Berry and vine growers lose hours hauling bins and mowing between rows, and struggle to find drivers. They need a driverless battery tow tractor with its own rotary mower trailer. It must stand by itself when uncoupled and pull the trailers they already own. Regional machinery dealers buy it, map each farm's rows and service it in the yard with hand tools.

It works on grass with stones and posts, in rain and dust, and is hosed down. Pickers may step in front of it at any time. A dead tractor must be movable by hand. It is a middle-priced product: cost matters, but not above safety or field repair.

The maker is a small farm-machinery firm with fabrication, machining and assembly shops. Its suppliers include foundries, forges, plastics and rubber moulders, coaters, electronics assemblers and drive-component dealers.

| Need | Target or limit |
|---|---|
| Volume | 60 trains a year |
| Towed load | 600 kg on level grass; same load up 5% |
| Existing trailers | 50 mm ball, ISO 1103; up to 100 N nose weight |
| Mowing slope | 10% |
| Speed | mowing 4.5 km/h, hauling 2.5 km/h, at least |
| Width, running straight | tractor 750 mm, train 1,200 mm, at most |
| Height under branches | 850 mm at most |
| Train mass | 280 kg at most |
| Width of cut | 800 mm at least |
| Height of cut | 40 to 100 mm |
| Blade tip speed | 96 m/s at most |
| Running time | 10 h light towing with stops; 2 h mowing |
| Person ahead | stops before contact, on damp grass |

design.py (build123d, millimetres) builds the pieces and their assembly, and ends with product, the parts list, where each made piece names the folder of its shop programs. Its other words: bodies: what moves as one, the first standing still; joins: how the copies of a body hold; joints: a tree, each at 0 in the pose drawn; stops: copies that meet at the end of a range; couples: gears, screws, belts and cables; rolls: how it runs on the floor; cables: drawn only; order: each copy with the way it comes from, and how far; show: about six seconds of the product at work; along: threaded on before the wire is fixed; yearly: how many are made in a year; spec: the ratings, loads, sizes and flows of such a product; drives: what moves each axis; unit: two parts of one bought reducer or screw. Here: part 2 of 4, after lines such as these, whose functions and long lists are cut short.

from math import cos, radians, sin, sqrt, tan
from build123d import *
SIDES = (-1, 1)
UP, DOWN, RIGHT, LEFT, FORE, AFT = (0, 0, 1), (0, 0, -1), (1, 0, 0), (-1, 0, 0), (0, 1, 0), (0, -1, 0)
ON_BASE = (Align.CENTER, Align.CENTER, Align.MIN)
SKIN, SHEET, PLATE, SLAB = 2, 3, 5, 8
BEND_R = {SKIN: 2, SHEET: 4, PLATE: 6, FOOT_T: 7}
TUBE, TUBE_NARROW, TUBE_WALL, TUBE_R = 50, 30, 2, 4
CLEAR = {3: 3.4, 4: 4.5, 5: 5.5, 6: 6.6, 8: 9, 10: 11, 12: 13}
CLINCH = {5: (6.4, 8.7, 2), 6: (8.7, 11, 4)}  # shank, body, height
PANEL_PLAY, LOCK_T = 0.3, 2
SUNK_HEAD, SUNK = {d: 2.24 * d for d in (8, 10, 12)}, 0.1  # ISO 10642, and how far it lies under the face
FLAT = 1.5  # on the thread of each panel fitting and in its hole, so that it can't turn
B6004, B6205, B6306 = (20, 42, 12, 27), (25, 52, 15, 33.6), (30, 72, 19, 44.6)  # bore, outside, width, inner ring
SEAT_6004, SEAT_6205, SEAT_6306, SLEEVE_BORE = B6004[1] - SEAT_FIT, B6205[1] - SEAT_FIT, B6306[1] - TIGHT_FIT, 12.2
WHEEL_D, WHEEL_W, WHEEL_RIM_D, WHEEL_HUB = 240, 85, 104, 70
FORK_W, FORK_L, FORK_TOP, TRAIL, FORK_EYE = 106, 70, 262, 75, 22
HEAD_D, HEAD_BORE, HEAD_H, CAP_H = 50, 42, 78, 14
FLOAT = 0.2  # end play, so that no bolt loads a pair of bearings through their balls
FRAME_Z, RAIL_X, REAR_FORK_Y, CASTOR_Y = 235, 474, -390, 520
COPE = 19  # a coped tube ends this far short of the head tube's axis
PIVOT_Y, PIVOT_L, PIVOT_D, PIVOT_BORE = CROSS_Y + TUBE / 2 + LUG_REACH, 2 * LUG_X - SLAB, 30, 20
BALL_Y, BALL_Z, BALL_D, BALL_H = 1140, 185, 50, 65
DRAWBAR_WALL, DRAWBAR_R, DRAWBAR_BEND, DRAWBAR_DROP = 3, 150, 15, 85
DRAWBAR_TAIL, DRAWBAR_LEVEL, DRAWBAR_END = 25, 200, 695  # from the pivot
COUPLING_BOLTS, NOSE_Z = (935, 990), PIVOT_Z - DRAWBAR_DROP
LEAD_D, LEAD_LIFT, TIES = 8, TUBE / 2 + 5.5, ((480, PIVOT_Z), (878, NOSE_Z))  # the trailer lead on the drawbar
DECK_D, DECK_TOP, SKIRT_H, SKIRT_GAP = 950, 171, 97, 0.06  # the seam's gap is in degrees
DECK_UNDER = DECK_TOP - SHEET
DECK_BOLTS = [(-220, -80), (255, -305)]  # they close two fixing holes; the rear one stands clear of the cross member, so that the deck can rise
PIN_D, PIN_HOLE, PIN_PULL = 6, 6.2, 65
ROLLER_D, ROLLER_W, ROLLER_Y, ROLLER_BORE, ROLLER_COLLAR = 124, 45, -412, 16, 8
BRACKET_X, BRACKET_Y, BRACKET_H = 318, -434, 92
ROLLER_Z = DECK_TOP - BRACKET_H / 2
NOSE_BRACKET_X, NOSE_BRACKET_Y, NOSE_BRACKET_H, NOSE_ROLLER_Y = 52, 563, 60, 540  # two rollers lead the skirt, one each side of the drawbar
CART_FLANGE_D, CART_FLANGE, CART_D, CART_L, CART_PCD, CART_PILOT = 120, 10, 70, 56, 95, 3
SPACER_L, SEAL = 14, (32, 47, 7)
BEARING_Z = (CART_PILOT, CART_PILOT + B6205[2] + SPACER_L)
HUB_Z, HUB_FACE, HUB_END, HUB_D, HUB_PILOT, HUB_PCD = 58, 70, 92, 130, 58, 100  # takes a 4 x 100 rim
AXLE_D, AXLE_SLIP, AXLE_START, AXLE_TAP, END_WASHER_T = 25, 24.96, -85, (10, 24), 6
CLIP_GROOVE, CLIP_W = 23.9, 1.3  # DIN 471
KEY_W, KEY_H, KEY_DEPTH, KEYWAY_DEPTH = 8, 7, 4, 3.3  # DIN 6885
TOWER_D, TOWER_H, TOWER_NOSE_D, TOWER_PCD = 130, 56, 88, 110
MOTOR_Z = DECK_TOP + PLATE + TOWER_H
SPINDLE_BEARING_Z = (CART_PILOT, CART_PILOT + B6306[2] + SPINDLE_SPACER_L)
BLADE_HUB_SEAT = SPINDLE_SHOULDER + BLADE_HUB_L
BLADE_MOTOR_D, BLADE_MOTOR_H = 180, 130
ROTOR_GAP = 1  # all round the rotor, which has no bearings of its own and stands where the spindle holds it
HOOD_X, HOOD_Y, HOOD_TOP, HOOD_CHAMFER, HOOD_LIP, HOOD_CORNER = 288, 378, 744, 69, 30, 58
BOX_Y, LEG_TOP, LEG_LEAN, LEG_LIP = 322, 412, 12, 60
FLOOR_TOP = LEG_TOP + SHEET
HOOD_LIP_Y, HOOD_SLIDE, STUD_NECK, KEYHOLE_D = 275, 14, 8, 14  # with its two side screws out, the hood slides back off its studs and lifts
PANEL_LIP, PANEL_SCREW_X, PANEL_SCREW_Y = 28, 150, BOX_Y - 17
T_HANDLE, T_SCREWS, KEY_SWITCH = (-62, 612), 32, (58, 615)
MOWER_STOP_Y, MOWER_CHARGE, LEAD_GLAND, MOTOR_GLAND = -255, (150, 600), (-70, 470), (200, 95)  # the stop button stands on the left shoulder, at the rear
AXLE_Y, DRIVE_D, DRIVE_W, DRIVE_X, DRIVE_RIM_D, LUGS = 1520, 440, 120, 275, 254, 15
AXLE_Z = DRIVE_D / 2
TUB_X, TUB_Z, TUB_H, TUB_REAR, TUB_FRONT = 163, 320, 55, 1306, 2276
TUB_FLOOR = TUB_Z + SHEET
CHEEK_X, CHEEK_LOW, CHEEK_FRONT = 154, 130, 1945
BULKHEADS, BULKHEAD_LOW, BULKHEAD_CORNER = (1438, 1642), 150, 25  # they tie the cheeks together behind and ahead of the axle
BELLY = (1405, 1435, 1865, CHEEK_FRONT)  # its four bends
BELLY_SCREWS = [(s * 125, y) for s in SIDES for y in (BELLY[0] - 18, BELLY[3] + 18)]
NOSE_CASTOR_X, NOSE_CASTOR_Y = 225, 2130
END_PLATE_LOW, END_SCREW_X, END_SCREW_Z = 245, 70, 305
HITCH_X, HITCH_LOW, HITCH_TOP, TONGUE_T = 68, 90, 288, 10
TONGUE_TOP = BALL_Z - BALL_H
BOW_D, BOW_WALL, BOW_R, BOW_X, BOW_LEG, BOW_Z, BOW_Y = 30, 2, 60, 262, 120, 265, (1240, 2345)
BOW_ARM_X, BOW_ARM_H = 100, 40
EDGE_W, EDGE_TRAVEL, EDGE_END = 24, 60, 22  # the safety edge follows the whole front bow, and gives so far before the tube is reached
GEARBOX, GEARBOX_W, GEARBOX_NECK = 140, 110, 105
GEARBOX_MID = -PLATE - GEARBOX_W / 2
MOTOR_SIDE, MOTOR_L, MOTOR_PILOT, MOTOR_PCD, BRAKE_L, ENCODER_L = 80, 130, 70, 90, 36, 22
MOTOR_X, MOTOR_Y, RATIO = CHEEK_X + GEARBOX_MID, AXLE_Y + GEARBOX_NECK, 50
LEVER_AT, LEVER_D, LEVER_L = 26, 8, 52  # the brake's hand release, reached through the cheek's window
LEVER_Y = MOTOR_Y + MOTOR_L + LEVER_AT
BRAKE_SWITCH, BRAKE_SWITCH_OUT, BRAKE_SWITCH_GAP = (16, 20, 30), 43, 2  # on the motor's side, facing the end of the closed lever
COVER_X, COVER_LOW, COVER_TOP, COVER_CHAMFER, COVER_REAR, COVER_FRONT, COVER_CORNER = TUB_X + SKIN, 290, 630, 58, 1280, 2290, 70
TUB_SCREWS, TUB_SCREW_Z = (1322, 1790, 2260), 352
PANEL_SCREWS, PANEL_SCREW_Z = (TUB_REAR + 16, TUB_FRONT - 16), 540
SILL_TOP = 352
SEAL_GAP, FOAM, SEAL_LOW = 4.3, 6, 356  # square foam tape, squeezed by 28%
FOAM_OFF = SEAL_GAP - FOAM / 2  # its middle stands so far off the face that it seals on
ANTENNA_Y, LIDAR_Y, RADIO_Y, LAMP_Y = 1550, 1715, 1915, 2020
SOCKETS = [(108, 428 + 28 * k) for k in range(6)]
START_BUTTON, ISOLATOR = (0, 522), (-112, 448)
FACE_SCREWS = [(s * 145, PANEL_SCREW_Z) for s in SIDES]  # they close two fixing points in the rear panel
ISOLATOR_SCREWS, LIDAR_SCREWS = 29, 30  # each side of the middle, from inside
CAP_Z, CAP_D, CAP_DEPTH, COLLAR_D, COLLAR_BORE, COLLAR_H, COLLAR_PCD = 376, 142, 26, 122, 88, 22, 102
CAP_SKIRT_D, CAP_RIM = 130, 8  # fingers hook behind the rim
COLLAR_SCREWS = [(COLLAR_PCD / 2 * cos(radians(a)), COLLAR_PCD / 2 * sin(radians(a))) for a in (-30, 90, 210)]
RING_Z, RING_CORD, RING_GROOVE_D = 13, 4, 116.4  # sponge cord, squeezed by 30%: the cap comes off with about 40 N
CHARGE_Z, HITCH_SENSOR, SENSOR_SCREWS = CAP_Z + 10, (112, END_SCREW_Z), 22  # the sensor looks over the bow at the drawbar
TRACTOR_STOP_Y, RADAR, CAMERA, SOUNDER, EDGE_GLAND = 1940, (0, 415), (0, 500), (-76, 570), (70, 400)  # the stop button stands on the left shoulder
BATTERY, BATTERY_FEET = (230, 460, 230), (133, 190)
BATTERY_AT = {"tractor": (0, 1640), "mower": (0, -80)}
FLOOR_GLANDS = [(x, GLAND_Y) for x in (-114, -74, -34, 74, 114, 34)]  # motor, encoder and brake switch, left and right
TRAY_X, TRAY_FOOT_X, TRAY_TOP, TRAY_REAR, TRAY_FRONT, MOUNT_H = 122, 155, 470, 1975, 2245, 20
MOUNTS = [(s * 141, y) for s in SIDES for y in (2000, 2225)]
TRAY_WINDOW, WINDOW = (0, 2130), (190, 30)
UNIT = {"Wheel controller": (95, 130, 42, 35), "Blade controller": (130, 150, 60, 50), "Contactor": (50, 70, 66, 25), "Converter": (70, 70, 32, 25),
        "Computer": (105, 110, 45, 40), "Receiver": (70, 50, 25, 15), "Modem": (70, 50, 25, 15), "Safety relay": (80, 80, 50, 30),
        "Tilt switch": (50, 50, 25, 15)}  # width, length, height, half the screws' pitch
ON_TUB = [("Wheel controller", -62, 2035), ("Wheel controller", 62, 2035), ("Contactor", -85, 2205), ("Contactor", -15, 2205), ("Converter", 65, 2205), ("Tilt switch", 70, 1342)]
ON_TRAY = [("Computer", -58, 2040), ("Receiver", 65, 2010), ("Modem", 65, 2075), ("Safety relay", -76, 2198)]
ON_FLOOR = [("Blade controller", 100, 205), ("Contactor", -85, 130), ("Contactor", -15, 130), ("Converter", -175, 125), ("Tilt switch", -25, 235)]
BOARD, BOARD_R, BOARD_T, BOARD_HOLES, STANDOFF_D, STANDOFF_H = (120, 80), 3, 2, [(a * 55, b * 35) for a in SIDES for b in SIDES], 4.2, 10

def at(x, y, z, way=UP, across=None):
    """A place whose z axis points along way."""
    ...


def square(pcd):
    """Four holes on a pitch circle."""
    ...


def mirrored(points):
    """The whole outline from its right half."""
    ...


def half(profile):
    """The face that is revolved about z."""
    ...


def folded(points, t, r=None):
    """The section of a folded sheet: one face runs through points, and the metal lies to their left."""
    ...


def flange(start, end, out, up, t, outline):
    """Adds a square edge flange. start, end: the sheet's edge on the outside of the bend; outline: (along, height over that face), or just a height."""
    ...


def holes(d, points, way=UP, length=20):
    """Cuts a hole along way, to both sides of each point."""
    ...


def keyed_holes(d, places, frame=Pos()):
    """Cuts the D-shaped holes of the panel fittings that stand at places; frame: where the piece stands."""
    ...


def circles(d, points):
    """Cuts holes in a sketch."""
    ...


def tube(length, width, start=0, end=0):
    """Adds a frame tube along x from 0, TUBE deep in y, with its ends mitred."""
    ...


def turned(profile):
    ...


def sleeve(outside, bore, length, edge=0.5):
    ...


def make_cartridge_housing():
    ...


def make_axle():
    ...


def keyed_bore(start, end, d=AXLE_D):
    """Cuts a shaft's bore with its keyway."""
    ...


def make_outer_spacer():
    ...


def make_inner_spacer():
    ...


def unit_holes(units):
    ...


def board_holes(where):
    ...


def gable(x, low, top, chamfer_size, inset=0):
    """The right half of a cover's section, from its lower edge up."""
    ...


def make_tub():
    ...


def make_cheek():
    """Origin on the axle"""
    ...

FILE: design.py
def make_bulkhead():
    """Origin at the axle's height; a motor passes through each window"""
    x, top, window = CHEEK_X - PLATE, TUB_Z - AXLE_Z, MOTOR_SIDE + 6
    with BuildPart() as bulkhead:
        with BuildSketch():
            Polygon(*mirrored([(x, BULKHEAD_LOW - AXLE_Z), (x, top - BULKHEAD_CORNER), (x - BULKHEAD_CORNER, top)]), align=None)
            with Locations(*[(s * MOTOR_X, 0) for s in SIDES]):
                RectangleRounded(window, window, 8, mode=Mode.SUBTRACT)
        extrude(amount=SHEET)
    return bulkhead.part


SENSOR_HOLES = [(HITCH_SENSOR[0] + s * SENSOR_SCREWS, HITCH_SENSOR[1]) for s in SIDES]


def end_plate(outline):
    with BuildSketch() as plate:
        Polygon(*mirrored([(x, z - TUB_Z) for x, z in outline]), align=None)
    extrude(plate.sketch, SLAB, dir=UP)
    holes(5, [(s * END_SCREW_X, END_SCREW_Z - TUB_Z, 0) for s in SIDES])


def make_rear_plate():
    with BuildPart() as plate:
        end_plate([(HITCH_X - 15, 170), (HITCH_X - 15, END_PLATE_LOW - 20), (HITCH_X + 20, END_PLATE_LOW + 15), (CHEEK_X, END_PLATE_LOW + 15), (CHEEK_X, TUB_Z)])
        holes(5, [(x, z - TUB_Z, 0) for x, z in SENSOR_HOLES])
    return plate.part


def make_front_plate():
    with BuildPart() as plate:
        end_plate([(CHEEK_X - 30, END_PLATE_LOW), (CHEEK_X, END_PLATE_LOW + 30), (CHEEK_X, TUB_Z)])
    return plate.part


def make_castor_beam():
    with BuildPart() as beam:
        tube(2 * (NOSE_CASTOR_X - COPE), TUBE_NARROW)
        holes(HEAD_D, [(x, 0, 0) for x in (-COPE, 2 * NOSE_CASTOR_X - COPE)], FORE, 2 * TUBE)
    return beam.part


def make_hitch_bracket():
    """A channel whose back lies in y = 0; its flanges carry the bow above and the tongue below."""
    reach, gusset = TUB_REAR - BOW_Y[0], 100
    with BuildPart() as bracket:
        with BuildSketch(Plane.XY.offset(HITCH_LOW)):
            add(folded([(HITCH_X, -gusset), (HITCH_X, 0), (-HITCH_X, 0), (-HITCH_X, -gusset)], PLATE))
        extrude(amount=HITCH_TOP - HITCH_LOW)
        with BuildSketch(Plane.YZ) as side:
            Polygon((10, HITCH_LOW), (10, HITCH_TOP), (-reach, HITCH_TOP), (-reach, BOW_Z - 25), (-42, BOW_Z - 45), (-42, TONGUE_TOP + 10), (-gusset, TONGUE_TOP + 5), (-gusset, HITCH_LOW + 10), (10 - gusset, HITCH_LOW), align=None)
            fillet(side.vertices().filter_by_position(Axis.X, -43, -41), 25)
            circles(BOW_D, [(-reach, BOW_Z)])
        extrude(amount=2 * HITCH_X, both=True, mode=Mode.INTERSECT)
    return bracket.part


def make_tongue():
    """Origin under the ball."""
    x, root, corner = HITCH_X - PLATE, TUB_REAR - PLATE - BALL_Y, BEND_R[PLATE]
    with BuildPart() as tongue:
        with BuildSketch():
            Polygon(*mirrored([(33, 0), (x, root - 100), (x, root - corner), (x - corner, root)]), align=None)
            Circle(33)
            circles(21, [(0, 0)])
        extrude(amount=TONGUE_T)
    return tongue.part


def bow_line():
    with BuildLine(Plane.XZ, mode=Mode.PRIVATE) as path:
        FilletPolyline((-BOW_X, -BOW_LEG), (-BOW_X, 0), (BOW_X, 0), (BOW_X, -BOW_LEG), radius=BOW_R)
    return path.line


def make_bow():
    with BuildPart() as bow:
        with BuildSketch(Plane((-BOW_X, 0, -BOW_LEG))):
            Circle(BOW_D / 2)
            Circle(BOW_D / 2 - BOW_WALL, mode=Mode.SUBTRACT)
        sweep(path=bow_line())
    return bow.part


def make_bow_arm():
    with BuildPart() as arm:
        with BuildSketch():
            Rectangle(BOW_Y[1] - TUB_FRONT, BOW_ARM_H, align=(Align.MAX, Align.CENTER))
            circles(BOW_D, [(0, 0)])
        extrude(amount=PLATE)
    return arm.part


def make_belly_guard():
    """Origin over the axle, at the tub's underside"""
    low = CHEEK_LOW + 8 - TUB_Z
    rear, heel, toe, front = (y - AXLE_Y for y in BELLY)
    with BuildPart() as guard:
        with BuildSketch(Plane.YZ):
            add(folded([(front + 32, 0), (front - 3, 0), (toe, low), (heel, low), (rear + 3, 0), (rear - 32, 0)], SKIN))
        extrude(amount=CHEEK_X - PLATE - 5, both=True)
        holes(CLEAR[5], [(x, y - AXLE_Y, 0) for x, y in BELLY_SCREWS])
        holes(8, [(0, y, low) for y in (heel + 30, toe - 30)])  # drains
    return guard.part


def make_tray():
    """Origin under its rear edge, on the rubber mounts"""
    top = TRAY_TOP - TUB_FLOOR - MOUNT_H
    with BuildPart() as tray:
        with BuildSketch(Plane.XZ):
            add(folded([(-TRAY_FOOT_X, 0), (SKIN - TRAY_X, 0), (SKIN - TRAY_X, top - SKIN), (TRAY_X - SKIN, top - SKIN), (TRAY_X - SKIN, 0), (TRAY_FOOT_X, 0)], SKIN))
        extrude(amount=TRAY_REAR - TRAY_FRONT)
        level = lambda points, z: [(x, y - TRAY_REAR, z) for x, y in points]
        holes(CLEAR[6], level(MOUNTS, 0))
        holes(CLEAR[5], level(unit_holes(ON_TRAY), top))
        holes(STANDOFF_D, level(board_holes("tractor"), top))
        with BuildSketch(Plane(level([TRAY_WINDOW], top)[0])):
            SlotOverall(*WINDOW)
        extrude(amount=-SKIN, mode=Mode.SUBTRACT)
        with BuildSketch(Plane.YZ), Locations(((TRAY_FRONT - TRAY_REAR) / 2, top / 2)):
            RectangleRounded(190, 70, 15)
        extrude(amount=TRAY_FOOT_X, both=True, mode=Mode.SUBTRACT)
    return tray.part


# ---------------------------------------------------------------- tractor cover

LAMP_X, LAMP_Z = COVER_X - COVER_CHAMFER / 2, COVER_TOP - COVER_CHAMFER / 2


def make_cover():
    """Origin on the ground under its middle."""
    middle, y = (COVER_REAR + COVER_FRONT) / 2, (COVER_FRONT - COVER_REAR) / 2
    with BuildPart() as cover:
        with BuildSketch(Plane.XZ):
            add(folded(mirrored(gable(COVER_X, COVER_LOW, COVER_TOP, COVER_CHAMFER)), SKIN))
        extrude(amount=y, both=True)
        with BuildSketch(Plane.YZ) as side:
            Polygon(*mirrored([(y - COVER_CORNER, COVER_LOW), (y, COVER_LOW + COVER_CORNER), (y, COVER_TOP + 10)]), align=None)
            fillet(side.vertices().filter_by_position(Axis.Y, 0, COVER_TOP), 40)
            with Locations((NOSE_CASTOR_Y - middle, COVER_LOW)):
                RectangleRounded(TUBE_NARROW + 8, 2 * (TUB_Z - COVER_LOW + 3), 4, mode=Mode.SUBTRACT)
        extrude(amount=2 * COVER_X, both=True, mode=Mode.INTERSECT)
        holes(CLEAR[5], [(x, y - middle, z) for x, y, z in COVER_SCREWS], RIGHT)
        keyed_holes(16, ROOF + LAMPS, Pos(0, middle, 0))
        keyed_holes(22, STOPS[:1], Pos(0, middle, 0))
        holes(CLEAR[4], [(s * LIDAR_SCREWS, LIDAR_Y - middle, COVER_TOP) for s in SIDES])
    return cover.part


COVER_SCREWS = [(s * COVER_X, y, TUB_SCREW_Z) for s in SIDES for y in TUB_SCREWS] + [(s * COVER_X, y, PANEL_SCREW_Z) for y in PANEL_SCREWS for s in SIDES]


def tractor_panel():
    """Adds an end panel of the tractor, inner face in y = 0, its lips folded toward +y."""
    x, low = TUB_X - BEND_R[SKIN] - SKIN, TUB_Z + TUB_H + 0.5
    _, shoulder, roof = gable(COVER_X, 0, COVER_TOP, COVER_CHAMFER, SKIN + SEAL_GAP)
    with BuildSketch(Plane.XZ) as outline:
        Polygon(*mirrored([(x - 12, COVER_LOW + 2), (x, COVER_LOW + 14), (x, shoulder[1] + shoulder[0] - x), roof]), align=None)
    extrude(outline.sketch, SKIN, dir=AFT)
    for s in SIDES:
        flange((s * x, -SKIN, low), (s * x, -SKIN, shoulder[1] - 6), (s, 0, 0), FORE, SKIN, PANEL_LIP + 2)
    holes(CLINCH[5][0], [(s * TUB_X, PANEL_SCREWS[0] - TUB_REAR, PANEL_SCREW_Z) for s in SIDES], RIGHT)
    holes(CLEAR[5], [(s * END_SCREW_X, 0, END_SCREW_Z) for s in SIDES], FORE)


def make_rear_panel():
    with BuildPart() as panel:
        tractor_panel()
        keyed_holes(16, [on_rear(*p) for p in SOCKETS], REAR_PANEL)
        keyed_holes(22, [on_rear(*START_BUTTON)], REAR_PANEL)
        keyed_holes(32, INLETS[:1], REAR_PANEL)
        holes(22 + PANEL_PLAY, [(ISOLATOR[0], 0, ISOLATOR[1])], FORE)
        holes(CLEAR[4], [(x, 0, CAP_Z + z) for x, z in COLLAR_SCREWS] + [(ISOLATOR[0], 0, ISOLATOR[1] + s * ISOLATOR_SCREWS) for s in SIDES], FORE)
        holes(CLEAR[5], [(x, 0, z) for x, z in SENSOR_HOLES], FORE)
        holes(CLINCH[5][0], [(x, 0, z) for x, z in FACE_SCREWS], FORE)
    return panel.part


def make_front_panel():
    with BuildPart() as panel:
        tractor_panel()
        keyed_holes(22, [LENS, RADOME, HORN], FRONT_PANEL)
        holes(16 + PANEL_PLAY, [(-EDGE_GLAND[0], 0, EDGE_GLAND[1])], FORE)
    return panel.part


def make_sill():
    x = TUB_X - 4
    with BuildPart() as sill:
        with BuildSketch():
            Polygon(*mirrored([(x - 12, COVER_LOW - CAP_Z), (x, COVER_LOW + 12 - CAP_Z), (x, SILL_TOP - CAP_Z)]), align=None)
            circles(CAP_SKIRT_D + 2, [(0, 0)])
            circles(CLEAR[5], [(s * END_SCREW_X, END_SCREW_Z - CAP_Z) for s in SIDES] + [(x, z - CAP_Z) for x, z in SENSOR_HOLES])
        extrude(amount=SHEET)
    return sill.part


CHARGE_CAP = [(0, COLLAR_H), (COLLAR_D / 2, COLLAR_H), (COLLAR_D / 2, 2, 1.5), (CAP_SKIRT_D / 2, 2, 0.5), (CAP_SKIRT_D / 2, CAP_DEPTH - CAP_RIM),
              (CAP_D / 2, CAP_DEPTH - CAP_RIM, 0.5), (CAP_D / 2, CAP_DEPTH, 3), (0, CAP_DEPTH)]
CHARGE_COLLAR = sleeve(COLLAR_D - 0.6, COLLAR_BORE, COLLAR_H, 1)
RING_GROOVE_W, COLLAR_TAP = 5, (4, 12)


def make_charge_cap():
    return turned(CHARGE_CAP)


def make_charge_collar():
    with BuildPart() as collar:
        revolve(half(CHARGE_COLLAR), Axis.Z)
        low, high = RING_Z - RING_GROOVE_W / 2, RING_Z + RING_GROOVE_W / 2
        revolve(half([(RING_GROOVE_D / 2, low), (CAP_D, low), (CAP_D, high), (RING_GROOVE_D / 2, high)]), Axis.Z, mode=Mode.SUBTRACT)
        holes(COLLAR_TAP[0], COLLAR_SCREWS, length=2 * COLLAR_TAP[1])
    return collar.part


def make_control_board():
    with BuildPart() as board:
        with BuildSketch():
            RectangleRounded(*BOARD, BOARD_R)
            circles(3.2, BOARD_HOLES)
        extrude(amount=BOARD_T)
    return board.part


# ---------------------------------------------------------------- standard parts

HEX = {8: (13, 5.3, 6.8, 9.2), 10: (16, 6.4, 8.4, 11.4), 12: (18, 7.5, 10.8, 14.4), 20: (30, 12.5, 18, 24)}  # across flats, head, nut, nut with its insert
BUTTON = {3: (5.7, 1.65, 2), 4: (7.6, 2.2, 2.5), 5: (9.5, 2.75, 3), 6: (10.5, 3.3, 4)}  # head, height, key
PANEL_NUT = {16: (20, 5), 22: (27, 5), 32: (38, 6)}


def hexagon(flats, start, end, mode=Mode.ADD):
    with BuildSketch(Plane.XY.offset(start)) as outline:
        RegularPolygon(flats / 2, 6, major_radius=False)
    extrude(outline.sketch, end - start, mode=mode)


def rod(d, start, end, x=0, y=0, mode=Mode.ADD):
    with Locations((x, y, start)):
        Cylinder(d / 2, end - start, align=ON_BASE, mode=mode)


def make_hex_bolt(d, length):
    with BuildPart() as bolt:
        hexagon(HEX[d][0], 0, HEX[d][1])
        rod(d, -length, 0)
    return bolt.part


def make_cap_screw(d, length):
    head, key = {6: (10, 5), 8: (13, 6), 10: (16, 8)}[d]
    with BuildPart() as screw:
        revolve(half([(0, -length), (d / 2, -length, 0.6), (d / 2, 0), (head / 2, 0), (head / 2, d, d / 10), (0, d)]), Axis.Z)
        hexagon(key, d / 2, d, Mode.SUBTRACT)
    return screw.part


def make_button_screw(d, length):
    head, height, key = BUTTON[d]
    with BuildPart() as screw:
        revolve(half([(0, -length), (d / 2, -length, d / 10), (d / 2, 0), (head / 2, 0), (head / 2, 0.15 * height), (0.42 * head, 0.55 * height), (0.21 * head, height), (0, height)]), Axis.Z)
        hexagon(key, 0.4 * height, height, Mode.SUBTRACT)
    return screw.part


def make_sunk_screw(d, length):
    head, key = SUNK_HEAD[d], {8: 5, 10: 6, 12: 8}[d]
    with BuildPart() as screw:
        revolve(half([(0, -length), (d / 2, -length, d / 10), (d / 2, (d - head) / 2), (head / 2, 0), (0, 0)]), Axis.Z)
        hexagon(key, -0.6 * key, 0, Mode.SUBTRACT)
    return screw.part


def make_lock_nut(d):
    flats, _, nut, whole = HEX[d]
    with BuildPart() as piece:
        hexagon(flats, 0, nut)
        revolve(half([(0, nut), (0.47 * flats, nut), (0.4 * flats, whole), (0, whole)]), Axis.Z)
        rod(d, 0, whole, mode=Mode.SUBTRACT)
    return piece.part


def make_panel_nut(d):
    with BuildPart() as nut:
        hexagon(PANEL_NUT[d][0], 0, PANEL_NUT[d][1])
        rod(d, 0, PANEL_NUT[d][1], mode=Mode.SUBTRACT)
    return nut.part


def make_ring(outside, bore, length):
    return turned([(bore / 2, 0), (outside / 2, 0), (outside / 2, length), (bore / 2, length)])


def make_clinch_nut(d):
    shank, body, height = CLINCH[d]
    return turned([(d / 2, -0.9), (shank / 2, -0.9), (shank / 2, 0), (body / 2, 0), (body / 2, height), (d / 2, height)])


def make_outer_ring(size):
    return turned(sleeve(size[1], size[3] + 0.5, size[2], 0.3))


def make_inner_ring(size):
    return make_ring(size[3], size[0], size[2])


def make_circlip(outside, bore, groove_width):
    with BuildPart() as clip:
        with BuildSketch():
            Circle(outside / 2)
            circles(bore, [(0, 0)])
            Rectangle(3, outside, align=(Align.CENTER, Align.MIN), mode=Mode.SUBTRACT)
        extrude(amount=groove_width - 0.1)
    return clip.part


def make_shaft_seal(bore, outside, width):
    return turned([(outside / 2, 0), (outside / 2, width, 0.5), (bore / 2 + 1, width), (bore / 2, width - 4), (bore / 2, 1), (bore / 2 + 2, 1), (bore / 2 + 2.5, width - 2), (outside / 2 - 2, width - 2), (outside / 2 - 2, 0)])


def make_key(length):
    with BuildPart() as key:
        with BuildSketch(Plane.YZ):
            SlotOverall(length, KEY_W, rotation=90)
        extrude(amount=KEY_H)
    return key.part


def make_o_ring(bore, cord):
    with BuildPart() as ring:
        Torus((bore + cord) / 2, cord / 2)
    return ring.part


def make_gland(d):
    flats, bore, length = {16: (19, 10, 8), 32: (36, 25, 11)}[d]
    with BuildPart() as gland:
        hexagon(flats, 0, 3.5)
        hexagon(flats, 7, 19)
        revolve(half([(0, -length), (d / 2, -length), (d / 2, 0), (0.475 * d, 3), (0.475 * d, 19), (flats / 2, 19), (0.475 * d, 25), (0, 25)]), Axis.Z)
        rod(bore, -length, 25, mode=Mode.SUBTRACT)
    return gland.part


def make_detent_pin():
    return turned([(0, -36), (PIN_D / 2, -36, 1), (PIN_D / 2, 25), (5, 25, 0.5), (5, 29, 1), (0, 29)])


STUD_H = 7


def make_hood_stud():
    """Its head holds the hood's lip down"""
    with BuildPart() as stud:
        rod(STUD_NECK, 0, STUD_H)
        hexagon(11, SKIN + FLOAT, STUD_H)
        rod(5, 0, STUD_H, mode=Mode.SUBTRACT)
    return stud.part


def make_rubber_mount():
    return turned([(0, 8), (3, 8), (3, 0), (10, 0), (10, MOUNT_H), (3, MOUNT_H), (3, MOUNT_H - 8), (0, MOUNT_H - 8)])


def make_cable_tie():
    """Round the drawbar and over the trailer lead"""
    side, r = TUBE / 2, 2 * DRAWBAR_WALL
    with BuildPart() as tie:
        with BuildSketch(Plane.XZ) as loop:
            Polygon(*mirrored([(side, -side), (side, side), (0.5, LEAD_LIFT + LEAD_D / 2 + 1.5)]), align=None)
            fillet(loop.vertices().filter_by_position(Axis.Y, -TUBE, side), r)
        with BuildSketch(Plane.XZ) as band:
            add(offset(loop.sketch_local, 1.5, mode=Mode.PRIVATE))
            add(loop.sketch_local, mode=Mode.SUBTRACT)
        extrude(band.sketch, 3.8, both=True)
    return tie.part


def make_window_trim():
    """Lines the tray's window"""
    with BuildPart() as trim:
        for grow, height in ((0, -SKIN - 1), (8, 2), (-4, None)):
            with BuildSketch() as outline:
                SlotOverall(WINDOW[0] + grow, WINDOW[1] + grow)
            extrude(outline.sketch, height or 5, both=not height, mode=Mode.ADD if height else Mode.SUBTRACT)
    return trim.part


def make_blanking_plug():
    with BuildPart() as plug:
        revolve(half([(0, -8), (12.5, -8, 1), (12.5, 0), (15, 0), (15, 4, 1), (0, 4)]), Axis.Z)
        hexagon(10, 0, 4, Mode.SUBTRACT)
    return plug.part


def make_tube_plug():
    ribs = BOW_D / 2 - BOW_WALL + 0.4
    return turned([(0, -12), (ribs, -12, 1), (ribs, 0), (BOW_D / 2, 0), (BOW_D / 2, 4, 1.5), (0, 4)])


# ---------------------------------------------------------------- bought wheels

def carcass(rim, outside, width, bead, wall):
    """The section of a tyre, open toward its rim."""
    edges = [Edge.make_line((rim / 2, 0, s * bead / 2), (rim / 2, 0, s * (bead / 2 - wall))) for s in SIDES]
    for inset in (0, wall):
        r, w, b, depth = outside / 2 - inset, width / 2 - inset, bead / 2 - inset, (outside - rim) / 2
        shoulder = lambda s: (r - 0.11 * depth, 0, s * 0.66 * w)
        edges.append(Edge.make_three_point_arc(shoulder(-1), (r, 0, 0), shoulder(1)))
        for s in SIDES:
            heel = (rim / 2 + 0.16 * depth, 0, s * b)
            edges += [Edge.make_line((rim / 2, 0, s * b), heel), Edge.make_three_point_arc(heel, (rim / 2 + 0.5 * depth, 0, s * w), shoulder(s))]
    return Face(Wire.combine(edges)[0])


def make_tyre():
    with BuildPart() as tyre:
        revolve(carcass(WHEEL_RIM_D, WHEEL_D, WHEEL_W, 64, 10), Axis.Z)
    return tyre.part

def make_rim():
    r, hub, seat = WHEEL_RIM_D / 2, WHEEL_HUB / 2, WHEEL_HUB / 2 - B6004[2]
    side = [(19, seat), (SEAT_6004 / 2, seat), (SEAT_6004 / 2, hub), (24, hub), (24, 8), (30, 2), (r - 7, 2), (r - 2, 8), (r - 2, 34, 1.5), (r + 10, 35), (r + 10, 32), (r, 32)]
    with BuildPart() as rim:
        revolve(half([*side, *[(x, -z, *c) for x, z, *c in side[::-1]]]), Axis.Z)
        for x, y in square(74):
            rod(11, -7, 7, x, y)
        with Locations(Plane((0, -r + 3, 10), z_dir=(0, 0.5, 1))):
            Cylinder(3.5, 26, align=ON_BASE)  # valve
    return rim.part


def make_drive_tyre():
    w, lead = DRIVE_W / 2, 8
    r, toe = DRIVE_D / 2 * cos(radians(lead)), DRIVE_D / 2 * sin(radians(lead))
    with BuildPart(mode=Mode.PRIVATE) as lug:
        with BuildSketch(Plane.YZ.offset(r - 50)):
            Polygon((-toe, -8), (-12, -10), (18, 32), (30, w), (8, w), (-2, 36), align=None)
        extrude(amount=52)
        with BuildSketch(Plane.XZ):
            Polygon((r, -15), (r, 30), (r - 4, w - 7), (r - 12, w - 1), (r - 46, w - 3), (r - 46, w - 6), (r - 30, 38), (r - 21, 12), (r - 21, -15), align=None)
        extrude(amount=w, both=True, mode=Mode.INTERSECT)
    with BuildPart() as tyre:
        revolve(carcass(DRIVE_RIM_D, DRIVE_D - 32, DRIVE_W, 96, 12), Axis.Z)
        add([Rot(0, 0, lead + 180 * k / LUGS) * (lug.part.mirror(Plane.XY) if k % 2 else lug.part) for k in range(2 * LUGS)])
    return tyre.part


def make_drive_rim():
    r, mid = DRIVE_RIM_D / 2, DRIVE_X - CHEEK_X
    with BuildPart() as rim:
        revolve(half([(HUB_PILOT / 2 + 0.15, HUB_FACE), (74, HUB_FACE), (96, mid - 12), (r - 14, mid - 6), (r - 11, mid - 22), (r - 3, mid - 28), (r - 3, mid - 50, 2), (r + 13, mid - 52), (r + 13, mid - 48), (r, mid - 48),
                      (r, mid - 26), (r - 8, mid - 20), (r - 8, mid + 20), (r, mid + 26), (r, mid + 48), (r + 13, mid + 48), (r + 13, mid + 52), (r - 3, mid + 50, 2), (r - 3, mid + 28), (r - 11, mid + 22),
                      (r - 14, mid - 2), (93, mid - 8), (71, HUB_FACE + 4), (HUB_PILOT / 2 + 0.15, HUB_FACE + 4)]), Axis.Z)
        holes(CLEAR[12], [(x, y, HUB_FACE) for x, y in square(HUB_PCD)])
        with Locations(Plane((-r + 10, 0, mid + 18), z_dir=(0.6, 0, 1))):
            Cylinder(4, 30, align=ON_BASE)  # valve
    return rim.part


def make_roller():
    with BuildPart() as roller:
        rod(ROLLER_D, 0, ROLLER_W)
        fillet(roller.edges().filter_by(GeomType.CIRCLE), 7)
        for z in (0, ROLLER_W - 6):
            revolve(half([(16, z), (ROLLER_D / 2 - 12, z), (ROLLER_D / 2 - 12, z + 6), (16, z + 6)]), Axis.Z, mode=Mode.SUBTRACT)
        rod(ROLLER_BORE, 0, ROLLER_W, mode=Mode.SUBTRACT)
    return roller.part


# ---------------------------------------------------------------- bought drives

QUILL_D, TAP_DEPTH = 38, 20


def cartridge_face(z, seat, pcd):
    """Adds a drive's pilot and the tapped holes that take a bearing housing."""
    rod(seat - 0.04, z, CART_PILOT - 2 * FLOAT)
    holes(8, [(x, y, z) for x, y in square(pcd)], length=2 * TAP_DEPTH)


def make_gear_case():
    along = Plane((GEARBOX_NECK, 0, GEARBOX_MID), x_dir=FORE, z_dir=LEFT)
    with BuildPart() as case:
        with BuildSketch(Plane.XY.offset(-PLATE)):
            RectangleRounded(GEARBOX, GEARBOX, 28)
        extrude(amount=-GEARBOX_W)
        with BuildSketch(along):
            RectangleRounded(MOTOR_SIDE + 4, MOTOR_SIDE + 4, 8)
            circles(6, square(MOTOR_PCD))
        extrude(amount=14)
        with Locations(along):
            Cylinder(36, GEARBOX_NECK - 60, align=ON_BASE)
            Cylinder(MOTOR_PILOT / 2, 3.5, align=ON_BASE, mode=Mode.SUBTRACT)
            Cylinder(15.1, GEARBOX_NECK - 55, align=ON_BASE, mode=Mode.SUBTRACT)
        with Locations(along.offset(19.9)):
            Cylinder(22.1, 12.2, align=ON_BASE, mode=Mode.SUBTRACT)
        cartridge_face(-PLATE, SEAT_6205, CART_PCD)
        rod(122, GEARBOX_MID - 16, GEARBOX_MID + 27, mode=Mode.SUBTRACT)
        rod(QUILL_D + 0.2, -PLATE - GEARBOX_W, CART_PILOT, mode=Mode.SUBTRACT)
    return case.part


def make_gear_output():
    with BuildPart() as output:
        rod(QUILL_D, -PLATE - GEARBOX_W, -2)
        rod(118, GEARBOX_MID + 12.5, GEARBOX_MID + 26.8)
        keyed_bore(-PLATE - GEARBOX_W, -2)
    return output.part


def make_gear_input():
    with BuildPart() as pinion:
        revolve(half([(7, 4), (15, 4), (15, 20), (22, 20), (22, 32), (15, 32), (15, 42), (12, 42), (12, 65, 2), (0, 65), (0, 33), (7, 33)]), Axis.Z)
        with Locations((6, 0, 4)):
            Box(6.6, 5, 29, align=ON_BASE, mode=Mode.SUBTRACT)
    return pinion.part


MOTOR_SOCKETS, MOTOR_SOCKET_H, MOTOR_BODY_D = (-112, -MOTOR_L - BRAKE_L - ENCODER_L / 2), 50, 76


def motor_socket(z, d):
    with Locations(Plane((0, 24, z), z_dir=FORE)):
        Cylinder(d / 2, MOTOR_SOCKET_H - 24, align=ON_BASE)


def make_wheel_stator():
    with BuildPart() as stator:
        with BuildSketch():
            RectangleRounded(MOTOR_SIDE, MOTOR_SIDE, 6)
            circles(CLEAR[6], square(MOTOR_PCD))
        extrude(amount=-10)
        rod(MOTOR_BODY_D, -MOTOR_L, -10)
        rod(MOTOR_PILOT - 0.04, 0, 3)
        motor_socket(MOTOR_SOCKETS[0], 20)
        rod(45, -105.2, -19.8, mode=Mode.SUBTRACT)
        rod(14.1, -MOTOR_L, 3, mode=Mode.SUBTRACT)
    return stator.part


def make_wheel_rotor():
    with BuildPart() as rotor:
        rod(14, -MOTOR_L - BRAKE_L - 12, 30)
        rod(44, -105, -20)
        rod(56, -MOTOR_L - 16, -MOTOR_L - 10)  # brake disc
        with Locations((6, 0, 7)):
            Box(6, 5, 20, align=ON_BASE)
    return rotor.part


def make_brake():
    with BuildPart() as brake:
        rod(74, -BRAKE_L, 0)
        rod(58, -16.3, -9.7, mode=Mode.SUBTRACT)
        rod(15, -BRAKE_L, 0, mode=Mode.SUBTRACT)
        holes(LEVER_D + 0.2, [(37, 0, -LEVER_AT)], RIGHT, 24)
    return brake.part


def make_brake_lever():
    """A quarter turn lifts the brake's armature, so that a dead tractor can be pushed."""
    with BuildPart() as lever:
        rod(LEVER_D, 25, 40)
        with BuildSketch(Plane.XY.offset(39)):
            SlotOverall(LEVER_L, 14)
        extrude(amount=11)
    return lever.part


def make_brake_switch():
    """Its two contacts lie in the stop loop."""
    with BuildPart() as switch:
        with Locations((BRAKE_SWITCH_OUT, 0, 0)):
            Box(*BRAKE_SWITCH, align=ON_BASE)
        rod(MOTOR_BODY_D, 0, BRAKE_SWITCH[2], mode=Mode.SUBTRACT)
    return switch.part


def make_encoder():
    with BuildPart() as encoder:
        revolve(half([(0, -ENCODER_L), (29, -ENCODER_L, 2), (29, 0), (7.2, 0), (7.2, -14), (0, -14)]), Axis.Z)
        motor_socket(-ENCODER_L / 2, 14)
    return encoder.part


OUTLET_ANGLE, OUTLET_REACH, OUTLET_H, ROTOR_SEAT = 55, 118, 30, AXLE_START - 10


def make_blade_stator():
    back = -BLADE_MOTOR_H
    with BuildPart() as stator:
        revolve(half([(0, 0), (BLADE_MOTOR_D / 2 - 10, 0, 2), (BLADE_MOTOR_D / 2 - 10, back, 8), (0, back)]), Axis.Z)
        with Locations((0, 0, back + 12)), PolarLocations(BLADE_MOTOR_D / 2 - 6, 24, 7.5):
            Box(12, 4, BLADE_MOTOR_H - 24, align=ON_BASE)
        with Locations(Plane((0, 0, -OUTLET_H), z_dir=(cos(radians(OUTLET_ANGLE)), sin(radians(OUTLET_ANGLE)), 0))):
            Cylinder(18, OUTLET_REACH, align=ON_BASE)
        cartridge_face(0, SEAT_6306, TOWER_PCD)
        rod(110 + 2 * ROTOR_GAP, back + 25 - ROTOR_GAP, ROTOR_GAP - 26, mode=Mode.SUBTRACT)
        rod(QUILL_D + 2 * ROTOR_GAP, back + 10, CART_PILOT, mode=Mode.SUBTRACT)
        rod(25, back, back + 10, mode=Mode.SUBTRACT)
    return stator.part


def make_blade_rotor():
    back = -BLADE_MOTOR_H
    with BuildPart() as rotor:
        rod(QUILL_D, back + 12, -2)
        rod(110, back + 25, -26)
        keyed_bore(AXLE_START, -2)
        rod(CLEAR[10], ROTOR_SEAT, AXLE_START, mode=Mode.SUBTRACT)
        rod(22, back, ROTOR_SEAT, mode=Mode.SUBTRACT)
    return rotor.part


# ---------------------------------------------------------------- bought hitch

BALL_SHANK, LATCH_Y, LATCH_TRAVEL = 40, -36, 8


def make_tow_ball():
    with BuildPart() as ball:
        revolve(half([(0, -BALL_SHANK), (10, -BALL_SHANK, 1.5), (10, 0), (24, 0), (24, 9, 1), (15, 12), (13.5, 20), (13.5, BALL_H), (0, BALL_H)]), Axis.Z)
        with Locations((0, 0, BALL_H)):
            Sphere(BALL_D / 2)
    return ball.part


def make_coupling():
    roof, side = NOSE_Z + TUBE / 2 - BALL_Z, TUBE / 2
    tail, nose = COUPLING_BOLTS[0] - 30 - BALL_Y, PIVOT_Y + DRAWBAR_END + 4 - BALL_Y
    with BuildPart() as coupling:
        with BuildSketch(Plane.YZ):
            Polygon((tail, -22), (nose + 20, -22), (-50, -9), (0, -9), (0, 31), (-70, 31), (nose, roof + SHEET), (tail, roof + SHEET), align=None)
        extrude(amount=side + SHEET, both=True)
        fillet(coupling.edges().filter_by(lambda e: e.center().Z > roof and abs(e.center().X) > side and abs(e.tangent_at(0).Y) > 0.5), 4)
        revolve(half([(0, -9), (36, -9), (36, -5), (32, -3), (32, 8), (29, 19), (21, 28), (10, 32), (0, 33)]), Axis.Z)
        with Locations((0, nose, roof)):
            Box(TUBE, 200, 60, align=(Align.CENTER, Align.MAX, Align.MAX), mode=Mode.SUBTRACT)
        Sphere(BALL_D / 2 + 0.1, mode=Mode.SUBTRACT)
        rod(BALL_D + 0.2, -20, 0, mode=Mode.SUBTRACT)
        with Locations((0, LATCH_Y, -20)):
            Box(20.2, 36, 25.1, align=ON_BASE, mode=Mode.SUBTRACT)
        with BuildSketch(), Locations((0, LATCH_Y - LATCH_TRAVEL / 2)):
            SlotCenterToCenter(LATCH_TRAVEL - 0.2, 10.2, rotation=90)
        extrude(amount=40, mode=Mode.SUBTRACT)
        holes(CLEAR[12], [(0, y - BALL_Y, roof - TUBE / 2) for y in COUPLING_BOLTS], RIGHT, 2 * TUBE)
    return coupling.part


def make_coupling_latch():
    with BuildPart() as latch:
        with Locations((0, LATCH_Y + 5, -16)):
            Box(20, 24, 21, align=ON_BASE)
        Sphere(BALL_D / 2 + 0.1, mode=Mode.SUBTRACT)
        rod(10, 0, 40, y=LATCH_Y)
        with Locations((0, LATCH_Y, 34)):
            Cylinder(15, 12, align=ON_BASE)
            Cylinder(11, 34, align=ON_BASE)
        with BuildSketch(Plane.YZ):
            Polygon((LATCH_Y, 36), (LATCH_Y, 45), (-85, 45), (-150, 38), (-150, 33), (-85, 38), align=None)
        extrude(amount=11, both=True)
    return latch.part


# ---------------------------------------------------------------- bought electrics

STUD, POST_UP = 12, 8
FLANGE_CORD, FLANGE_GROOVE = 1.5, (2, 1.15)  # the O-ring under a panel fitting, and its groove's width and depth
SCREW_RING = 6  # an O-ring seals each of the lidar's screw holes in the roof
TERMINALS = {"Wheel controller": [(-30, 52, 12), (0, 52, 12), (30, 52, 10), (-25, -52, 14), (25, -52, 10), (0, -52, 10)],  # plus, minus, bus, motor, encoder, speed signals
             "Blade controller": [(-45, -55, 14), (-10, -55, 14), (-45, 55, 10), (40, 50, 30)],  # plus, minus, bus, motor
             "Contactor": [(0, 13, 12), (0, -13, 12), (16, 0, 7)],  # in, out, coil with mirror contact
             "Converter": [(-20, 22, 10), (0, 22, 10), (20, 22, 10), (20, -22, 10)],  # plus, minus, 12 V twice
             "Computer": [(-40, 43, 9), (-20, 43, 9), (0, 43, 9), (40, 43, 9), (42, -30, 9), (42, 10, 9), (-20, -43, 9)],  # 12 V, camera, bus, spare, receiver, modem, lidar
             "Receiver": [(-24, 0, 9), (20, 0, 7)], "Modem": [(-24, -15, 9), (20, 0, 7)],  # data, antenna
             "Safety relay": [(-4, 0, 14), (-26, 26, 9), (26, 26, 9), (0, 26, 9), (-26, -26, 9), (0, -26, 9), (26, -26, 9)],  # board, radar, safety edge, sounder, lidar, each wheel's speed
             "Tilt switch": [(0, 0, 9)]}
BATTERY_POSTS, POST_TAP = [(-70, 190, 18), (70, 190, 18), (0, 190, 12)], (8, 16)  # plus, minus, bus
FUSES, FUSE_TOP = [(-35, 14), (-70, 10)], 16  # main and charging fuse, from the plus post


def case(name, fins=0, round_top=False):
    """Adds a boxed unit with its sockets on top and two tapped holes below."""
    w, l, h, pitch = UNIT[name]
    with BuildSketch() as base:
        RectangleRounded(w, l, 4)
    extrude(base.sketch, 16 if round_top else h)
    if round_top:
        rod(w - 4, 16, h)
    if fins:
        with Locations((0, 0, h)), GridLocations((w - 8) / fins, 0, fins, 1):
            Box((w - 8) / fins - 3, l * 0.42, 16, mode=Mode.SUBTRACT)
    for x, y, d in TERMINALS[name]:
        rod(d, h - 10, h + POST_UP, x, y)
    holes(5, [(0, s * pitch, 0) for s in SIDES], length=26)


def make_unit(name, fins=0, round_top=False):
    with BuildPart() as unit:
        case(name, fins, round_top)
    return unit.part


def make_battery():
    with BuildPart() as battery:
        with BuildSketch():
            RectangleRounded(2 * BATTERY_FEET[0] + 26, 2 * BATTERY_FEET[1] + 40, 8)
            circles(CLEAR[6], [(a * BATTERY_FEET[0], b * BATTERY_FEET[1]) for a in SIDES for b in SIDES])
        extrude(amount=SHEET)
        with BuildSketch():
            RectangleRounded(*BATTERY[:2], 8)
        extrude(amount=BATTERY[2])
        chamfer(battery.faces().sort_by(Axis.Z)[-1].edges(), 4)
        for x, y, d in BATTERY_POSTS:
            rod(d, BATTERY[2], BATTERY[2] + POST_UP, x, y)
        holes(POST_TAP[0], [(*BATTERY_POSTS[0][:2], BATTERY[2] + POST_UP)], length=2 * POST_TAP[1])
    return battery.part


def make_fuse_holder():
    """Its strap is screwed to the plus post, and its body lies on the battery's lid."""
    with BuildPart() as holder:
        with BuildSketch():
            SlotCenterPoint((0, -10), (0, 0), 22)
            circles(CLEAR[8], [(0, 0)])
        extrude(amount=SHEET)
        with BuildSketch(Plane.XY.offset(-POST_UP)), Locations((0, (FUSES[0][0] + FUSES[1][0]) / 2)):
            RectangleRounded(30, 70, 4)
        extrude(amount=FUSE_TOP)
        for y, d in FUSES:
            rod(d, 0, FUSE_TOP, y=y)
    return holder.part


def fitting(d, outside, back=STUD):
    """A part on a panel: its thread d runs STUD into the hole, its body to back, and outside is its profile in front."""
    width, depth = FLANGE_GROOVE
    return [(0, -back), *([(d / 2 - 1.5, -back), (d / 2 - 1.5, -STUD)] if back > STUD else []), (d / 2, -STUD), (d / 2, depth), (d / 2 + width, depth), (d / 2 + width, 0), *outside]


FITTINGS = {"Satellite antenna": (16, [(52, 0), (52, 14), (46, 22), (25, 28), (0, 30)], STUD),
            "Lidar": (16, [(42, 0), (42, 20), (40, 22), (40, 34), (45, 36), (45, 62, 4), (0, 62)], STUD),
            "Radio antenna": (16, [(20, 0), (20, 24), (14, 34), (0, 35)], STUD),
            "Lamp": (16, [(11, 0), (11, 2), (6, 6), (0, 7)], STUD),
            "Socket": (16, [(11.5, 0), (11.5, 4), (10, 4), (10, 16, 1), (6, 16), (6, 6), (0, 6)], 18),
            "Start button": (22, [(14, 0), (14, 2.5, 1), (9, 2.5), (9, 4, 1), (0, 4)], 30),
            "Stop button": (22, [(15, 0), (15, 10), (10, 10), (10, 18), (20, 18), (20, 26), (14, 31), (0, 32)], 40),
            "Camera": (22, [(20, 0), (20, 10, 2), (10, 10), (7, 13), (0, 14)], 30),
            "Safety radar": (22, [(20, 0), (20, 6), (0, 6)], STUD),
            "Sounder": (22, [(15, 0), (15, 12, 2), (4, 12), (4, 9), (0, 9)], 30),
            "Charge socket": (32, [(21, 0), (21, 16, 1), (15, 16), (15, 4), (0, 4)], 30),
            "Key switch": (22, [(14, 0), (14, 3, 1), (8, 4), (0, 4)], 40)}
ISOLATOR_DEPTH, T_SWITCH_DEPTH, POLES, PLUG_H, PLUG_ARM = 52, 56, 14, 36, 24


def keyed_fitting(name):
    """Adds a panel fitting with the flat on its thread."""
    d = FITTINGS[name][0]
    revolve(half(fitting(*FITTINGS[name])), Axis.Z)
    with Locations((0, d / 2 - FLAT, 0)):
        Box(d, 2 * FLAT, STUD, align=(Align.CENTER, Align.MIN, Align.MAX), mode=Mode.SUBTRACT)


def make_fitting(name):
    with BuildPart() as piece:
        keyed_fitting(name)
    return piece.part


def make_lidar():
    with BuildPart() as lidar:
        keyed_fitting("Lidar")
        holes(4, [(s * LIDAR_SCREWS, 0, 0) for s in SIDES], length=16)
        with BuildSketch(), Locations(*[(s * LIDAR_SCREWS, 0) for s in SIDES]):
            Circle(SCREW_RING / 2 + FLANGE_GROOVE[0])
            Circle(SCREW_RING / 2, mode=Mode.SUBTRACT)
        extrude(amount=FLANGE_GROOVE[1], mode=Mode.SUBTRACT)
    return lidar.part


def make_safety_radar():
    """Watches the ground ahead, wider than the mower"""
    with BuildPart() as radar:
        keyed_fitting("Safety radar")
        with BuildSketch(Plane.XY.offset(5)):
            RectangleRounded(96, 96, 12)
        extrude(amount=36)
        chamfer(radar.faces().sort_by(Axis.Z)[-1].edges(), 5)
    return radar.part


def make_socket_cap():
    """Pushed over the mower's charging socket"""
    r, top = FITTINGS["Charge socket"][1][1][:2]
    return turned([(0, top), (r - 0.6, top), (r - 0.6, 5, 0.8), (r + 2, 5), (r + 2, top), (r + 7, top), (r + 7, top + 3, 1), (0, top + 3)])


def make_link_plug():
    """Closes the stop loop in the trailer's socket when the tractor runs alone; it is parked in the top socket."""
    return turned([(0, 6), (6, 6), (6, 16), (11.5, 16), (11.5, 26, 2), (0, 26)])


def make_key_switch():
    with BuildPart() as switch:
        keyed_fitting("Key switch")
        with BuildSketch(Plane.XZ.rotated((0, 0, 70))):
            Rectangle(7, 12, align=(Align.CENTER, Align.MIN))
            with Locations((0, 19)):
                RectangleRounded(22, 18, 6)
            circles(5, [(0, 23)])
        extrude(amount=1.2, both=True)
    return switch.part


def make_plug():
    with BuildPart() as plug:
        revolve(half([(0, 6), (6, 6), (6, 16), (11, 16), (11, 46, 3), (0, 46)]), Axis.Z)
        with Locations(Plane((0, 0, PLUG_H), z_dir=RIGHT)):
            Cylinder(7, PLUG_ARM, align=ON_BASE)
    return plug.part


def make_isolator_plate():
    with BuildPart() as plate:
        with BuildSketch():
            RectangleRounded(66, 70, 4)
        extrude(amount=8)
        rod(22, -STUD, 0)
        rod(8.2, -STUD, 8, mode=Mode.SUBTRACT)
        holes(4, [(0, s * ISOLATOR_SCREWS, 0) for s in SIDES], length=14)
    return plate.part


def make_isolator_knob():
    with BuildPart() as knob:
        revolve(half([(0, -STUD), (4, -STUD), (4, 8), (27, 8), (26, 20, 2), (0, 20)]), Axis.Z)
        with BuildSketch(Plane.XY.offset(20)):
            SlotOverall(50, 13, rotation=90)
        extrude(amount=16)
    return knob.part


def make_isolator_block():
    with BuildPart() as block:
        Box(52, 46, ISOLATOR_DEPTH - POST_UP, align=ON_BASE)
        Box(52, 70, 4, align=ON_BASE)
        holes(CLEAR[4], [(0, s * ISOLATOR_SCREWS, 0) for s in SIDES])
        rod(22 + PANEL_PLAY, 0, STUD + 2, mode=Mode.SUBTRACT)
        for s in SIDES:
            rod(12, 20, ISOLATOR_DEPTH, s * POLES)
    return block.part


def make_battery_switch():
    with BuildPart() as switch:
        with BuildSketch(Plane.XY.offset(-SKIN)):
            SlotOverall(2 * T_SCREWS + 18, 22, rotation=90)
            circles(5, [(0, s * T_SCREWS) for s in SIDES])
        extrude(amount=-12)
        rod(50, POST_UP - T_SWITCH_DEPTH, -SKIN)
        rod(22, -SKIN, 12)
        rod(8.2, 0, 12, mode=Mode.SUBTRACT)
        for s in SIDES:
            rod(12, -T_SWITCH_DEPTH, -20, s * POLES)
    return switch.part


def make_t_handle():
    with BuildPart() as handle:
        rod(8, 0, 26)
        rod(16, 12, 26)
        with BuildSketch(Plane.XY.offset(22)):
            SlotOverall(56, 12, rotation=-15)
        extrude(amount=10)
    return handle.part


def make_hitch_sensor():
    with BuildPart() as sensor:
        with BuildSketch():
            RectangleRounded(2 * SENSOR_SCREWS + 14, 22, 5)
            circles(CLEAR[5], [(s * SENSOR_SCREWS, 0) for s in SIDES])
        extrude(amount=4)
        Box(28, 22, 20, align=ON_BASE)
        revolve(half([(0, 20), (8, 20), (8, 22), (4, 24), (0, 24.5)]), Axis.Z)  # lens
    return sensor.part


def make_safety_edge():
    with BuildPart() as edge:
        with BuildSketch(Plane((-BOW_X, 0, -BOW_LEG))) as section:
            with Locations((0, BOW_D / 2 + EDGE_TRAVEL)):
                SlotOverall(EDGE_TRAVEL + 12, EDGE_W, rotation=90, align=(Align.MAX, Align.CENTER))
            circles(BOW_D, [(0, 0)])
        sweep(section.sketch, bow_line())
        for s in SIDES:
            with Locations(Plane((s * BOW_X, BOW_D, EDGE_END - BOW_LEG), z_dir=(s, 0, 0.5))):
                Cylinder(5, 38, align=ON_BASE)  # the contact strip's potted ends
    return edge.part


def make_arch_seal(*section):
    """Runs up one side of a cover, across the roof and down the other."""
    outer, inner = (mirrored(gable(*section, k)) for k in (SKIN, SKIN + FOAM))
    with BuildPart() as seal:
        with BuildSketch(Plane.XZ):
            Polygon(*outer, *inner[::-1], align=None)
        extrude(amount=FOAM / 2, both=True)
    return seal.part


def make_side_seal():
    """Sticks in the cover and comes down on the tub's edge, between the end panels' lips."""
    with BuildPart() as seal:
        Box(FOAM, TUB_FRONT - TUB_REAR - 2 * (PANEL_LIP + 1), FOAM)
    return seal.part


def make_tub_seal():
    """Lines the tub's end and stands out against the panel"""
    w, h = 2 * (TUB_X - SHEET), TUB_H - SHEET
    with BuildPart() as seal:
        with BuildSketch(Plane.XZ), Locations((0, TUB_H)):
            RectangleRounded(w, 2 * h, BEND_R[SHEET])
            Rectangle(w - 2 * FOAM, 2 * (h - FOAM), mode=Mode.SUBTRACT)
            Rectangle(w, h, align=(Align.CENTER, Align.MIN), mode=Mode.SUBTRACT)
        extrude(amount=FOAM / 2, both=True)
    return seal.part


# ---------------------------------------------------------------- places

FORKS = [(s * x, y) for x, y in ((RAIL_X, REAR_FORK_Y), (RAIL_X, CASTOR_Y), (NOSE_CASTOR_X, NOSE_CASTOR_Y)) for s in SIDES]
CASTORS = FORKS[2:]
WHEELS = [(x, y - TRAIL, WHEEL_D / 2, 1 if x > 0 else -1) for x, y in FORKS]
CARTRIDGES = [at(s * CHEEK_X, AXLE_Y, AXLE_Z, (s, 0, 0)) for s in SIDES]
TOWER = at(0, 0, MOTOR_Z, DOWN)
SHAFTS = [*[(c, HUB_END) for c in CARTRIDGES], (TOWER, BLADE_HUB_SEAT)]  # place, the end washer's seat
ROLLERS = [(s, x, y) for x, y in ((BRACKET_X, ROLLER_Y), (NOSE_BRACKET_X, NOSE_ROLLER_Y)) for s in SIDES]
MOTORS = [at(s * MOTOR_X, MOTOR_Y, AXLE_Z, AFT) for s in SIDES]
BRAKE_SWITCHES = [at(s * MOTOR_X, LEVER_Y - LEVER_L / 2 - BRAKE_SWITCH_GAP, AXLE_Z, AFT, (s, 0, 0)) for s in SIDES]
DECK_BOLT_SEATS = [at(*DECK_BOLTS[0], DECK_TOP), at(*DECK_BOLTS[1], DECK_UNDER, DOWN)]
FEET = [(a, b) for b in SIDES for a in SIDES]
REAR_FACE, FRONT_FACE = TUB_REAR - SKIN, TUB_FRONT + SKIN
UNITS = [(*u, TUB_FLOOR, SHEET) for u in ON_TUB] + [(*u, TRAY_TOP, SKIN) for u in ON_TRAY] + [(*u, FLOOR_TOP, SHEET) for u in ON_FLOOR]  # name, x, y, z, the sheet under it
BOARD_Z = {"tractor": TRAY_TOP - SKIN, "mower": LEG_TOP}
STANDOFFS = [(x, y, z) for where, z in BOARD_Z.items() for x, y in board_holes(where)]
ROOF = [at(0, y, COVER_TOP) for y in (ANTENNA_Y, LIDAR_Y, RADIO_Y)]
LAMPS = [at(s * LAMP_X, LAMP_Y, LAMP_Z, (s, 0, 1)) for s in SIDES]
GLANDS = [*[at(x, y, TUB_Z, DOWN) for x, y in FLOOR_GLANDS], at(EDGE_GLAND[0], FRONT_FACE, EDGE_GLAND[1], FORE), at(LEAD_GLAND[0], BOX_Y, LEAD_GLAND[1], FORE)]
STOPS = [at(-LAMP_X, TRACTOR_STOP_Y, LAMP_Z, (-1, 0, 1)), at(HOOD_CHAMFER / 2 - HOOD_X, MOWER_STOP_Y, HOOD_TOP - HOOD_CHAMFER / 2, (-1, 0, 1))]
REAR_PANEL, FRONT_PANEL, VENT_PANEL, HOOD_FRONT = Pos(0, TUB_REAR, 0), at(0, TUB_FRONT, 0, UP, LEFT), Pos(0, -BOX_Y, 0), at(0, BOX_Y, 0, UP, LEFT)
INLETS = [at(0, REAR_FACE, CHARGE_Z, AFT), at(MOWER_CHARGE[0], BOX_Y, MOWER_CHARGE[1], FORE)]
T_SWITCH, KEY = (at(x, -BOX_Y, z, AFT) for x, z in (T_HANDLE, KEY_SWITCH))
LENS, RADOME, HORN = (at(x, FRONT_FACE, z, FORE) for x, z in (CAMERA, RADAR, SOUNDER))
SENSOR = at(HITCH_SENSOR[0], REAR_FACE - SHEET, HITCH_SENSOR[1], AFT)
PLUGS = [at(x, REAR_FACE, z, AFT, way) for (x, z), way in zip(SOCKETS, (LEFT, (1, 0, -1)))]
BATTERIES = [Pos(*BATTERY_AT["tractor"], TUB_FLOOR), at(*BATTERY_AT["mower"], FLOOR_TOP, UP, FORE)]
FUSE_HOLDERS = [b * Pos(*BATTERY_POSTS[0][:2], BATTERY[2] + POST_UP) for b in BATTERIES]
LEAN_OUT = (cos(radians(LEG_LEAN)), -sin(radians(LEG_LEAN)))


def on_rear(x, z):
    return at(x, REAR_FACE, z, AFT)


def behind(place, t=SKIN):
    """The other face of the sheet that a fitting stands on."""
    return place * Pos(0, 0, -t) * Rot(180, 0, 0)


def in_keyseat(key):
    middle, _, d = key
    return Pos(d / 2 - KEY_DEPTH, 0, middle)


def units(name):
    return [Pos(x, y, z) for n, x, y, z, _ in UNITS if n == name]


def on_rollers(out):
    """The roller axles, so far outside their brackets."""
    return [at(s * (x + out), y, ROLLER_Z, (s, 0, 0)) for s, x, y in ROLLERS]


def put_on(places, piece):
    return [place * piece for place in places]


if __name__ == "__main__":
    m5, nut5, nut12, washer12 = make_button_screw(5, 12), make_clinch_nut(5), make_lock_nut(12), make_ring(24, 13, 2.5)
    m5_short, lock10, lock12 = make_button_screw(5, 8), make_ring(16.6, 10.7, LOCK_T), make_ring(19.5, 13, LOCK_T)
    wheel_seats = [at(x + s * (WHEEL_HUB / 2 - B6004[2]), y, z, (s, 0, 0)) for x, y, z, _ in WHEELS for s in SIDES]
    spindle_seats = [TOWER * Pos(0, 0, z) for z in SPINDLE_BEARING_Z]
    m22_fittings = [*STOPS, on_rear(*START_BUTTON), LENS, KEY, RADOME, HORN]
    cartridge_seats = [c * Pos(0, 0, z) for c in CARTRIDGES for z in BEARING_Z]
    motor_gland, flange_seat = at(*MOTOR_GLAND, LEG_TOP, DOWN), Pos(0, 0, FLANGE_GROOVE[1] / 2)
    assembly = Compound(children=[
        Pos(0, TUB_REAR, TUB_Z) * make_tub(),  # Tub-1
        *put_on([at(x, AXLE_Y, AXLE_Z, RIGHT) for x in (-CHEEK_X, CHEEK_X - PLATE)], make_cheek()),  # Cheek
        *put_on([at(0, y + SHEET, AXLE_Z, AFT) for y in BULKHEADS], make_bulkhead()),  # Bulkhead
        at(0, TUB_REAR + SLAB, TUB_Z, AFT) * make_rear_plate(),  # Rear plate-1
        at(0, TUB_FRONT, TUB_Z, AFT) * make_front_plate(),  # Front plate-1
        at(COPE - NOSE_CASTOR_X, NOSE_CASTOR_Y, TUB_Z - TUBE / 2, AFT) * make_castor_beam(),  # Castor beam-1
        Pos(0, TUB_REAR, 0) * make_hitch_bracket(),  # Hitch bracket-1
        Pos(0, BALL_Y, TONGUE_TOP - TONGUE_T) * make_tongue(),  # Tongue-1
        *put_on([at(s * BOW_ARM_X - PLATE / 2, BOW_Y[1], BOW_Z, RIGHT) for s in SIDES], make_bow_arm()),  # Bow arm
        *put_on([Pos(0, y, BOW_Z) for y in BOW_Y], make_bow()),  # Bow
        *put_on([at(s * BOW_X, y, BOW_Z - BOW_LEG, DOWN) for y in BOW_Y for s in SIDES], make_tube_plug()),  # Tube plug
        Pos(0, BOW_Y[1], BOW_Z) * make_safety_edge(),  # Safety edge-1
        Pos(0, BALL_Y, TONGUE_TOP) * make_tow_ball(),  # Tow ball-1
        at(0, BALL_Y, TONGUE_TOP - TONGUE_T, DOWN) * make_lock_nut(20),  # Ball nut-1
        SENSOR * make_hitch_sensor(),  # Hitch sensor-1
        *put_on([SENSOR * Pos(s * SENSOR_SCREWS, 0, 4) for s in SIDES], make_button_screw(5, 16)),  # Sensor screw
        *put_on([Pos(0, y, TUB_Z) for y in (TUB_REAR + FOAM_OFF, TUB_FRONT - FOAM_OFF)], make_tub_seal()),  # Tub seal
        Pos(0, AXLE_Y, TUB_Z) * make_belly_guard(),  # Belly guard-1
        *put_on([Pos(x, y, TUB_FLOOR) for x, y in BELLY_SCREWS], nut5),  # Belly nut
        *put_on([at(x, y, TUB_Z - SKIN, DOWN) for x, y in BELLY_SCREWS], m5_short),  # Belly screw

        *put_on(CARTRIDGES, make_cartridge_housing()),  # Cartridge housing
        *put_on(cartridge_seats, make_outer_ring(B6205)),  # Axle bearing outer
        *put_on(cartridge_seats, make_inner_ring(B6205)),  # Axle bearing inner
        *put_on([c * Pos(0, 0, BEARING_Z[1] - SPACER_L) for c in CARTRIDGES], make_outer_spacer()),  # Outer spacer
        *put_on([c * Pos(0, 0, BEARING_Z[1] - SPACER_L) for c in CARTRIDGES], make_inner_spacer()),  # Inner spacer
        *put_on([c * Pos(0, 0, CART_L - SEAL[2]) for c in CARTRIDGES], make_shaft_seal(*SEAL)),  # Shaft seal
        *put_on(CARTRIDGES, make_axle()),  # Axle
        *put_on([c * Pos(0, 0, CART_PILOT - CLIP_W + 0.1) for c in CARTRIDGES], make_circlip(31, CLIP_GROOVE, CLIP_W)),  # Circlip
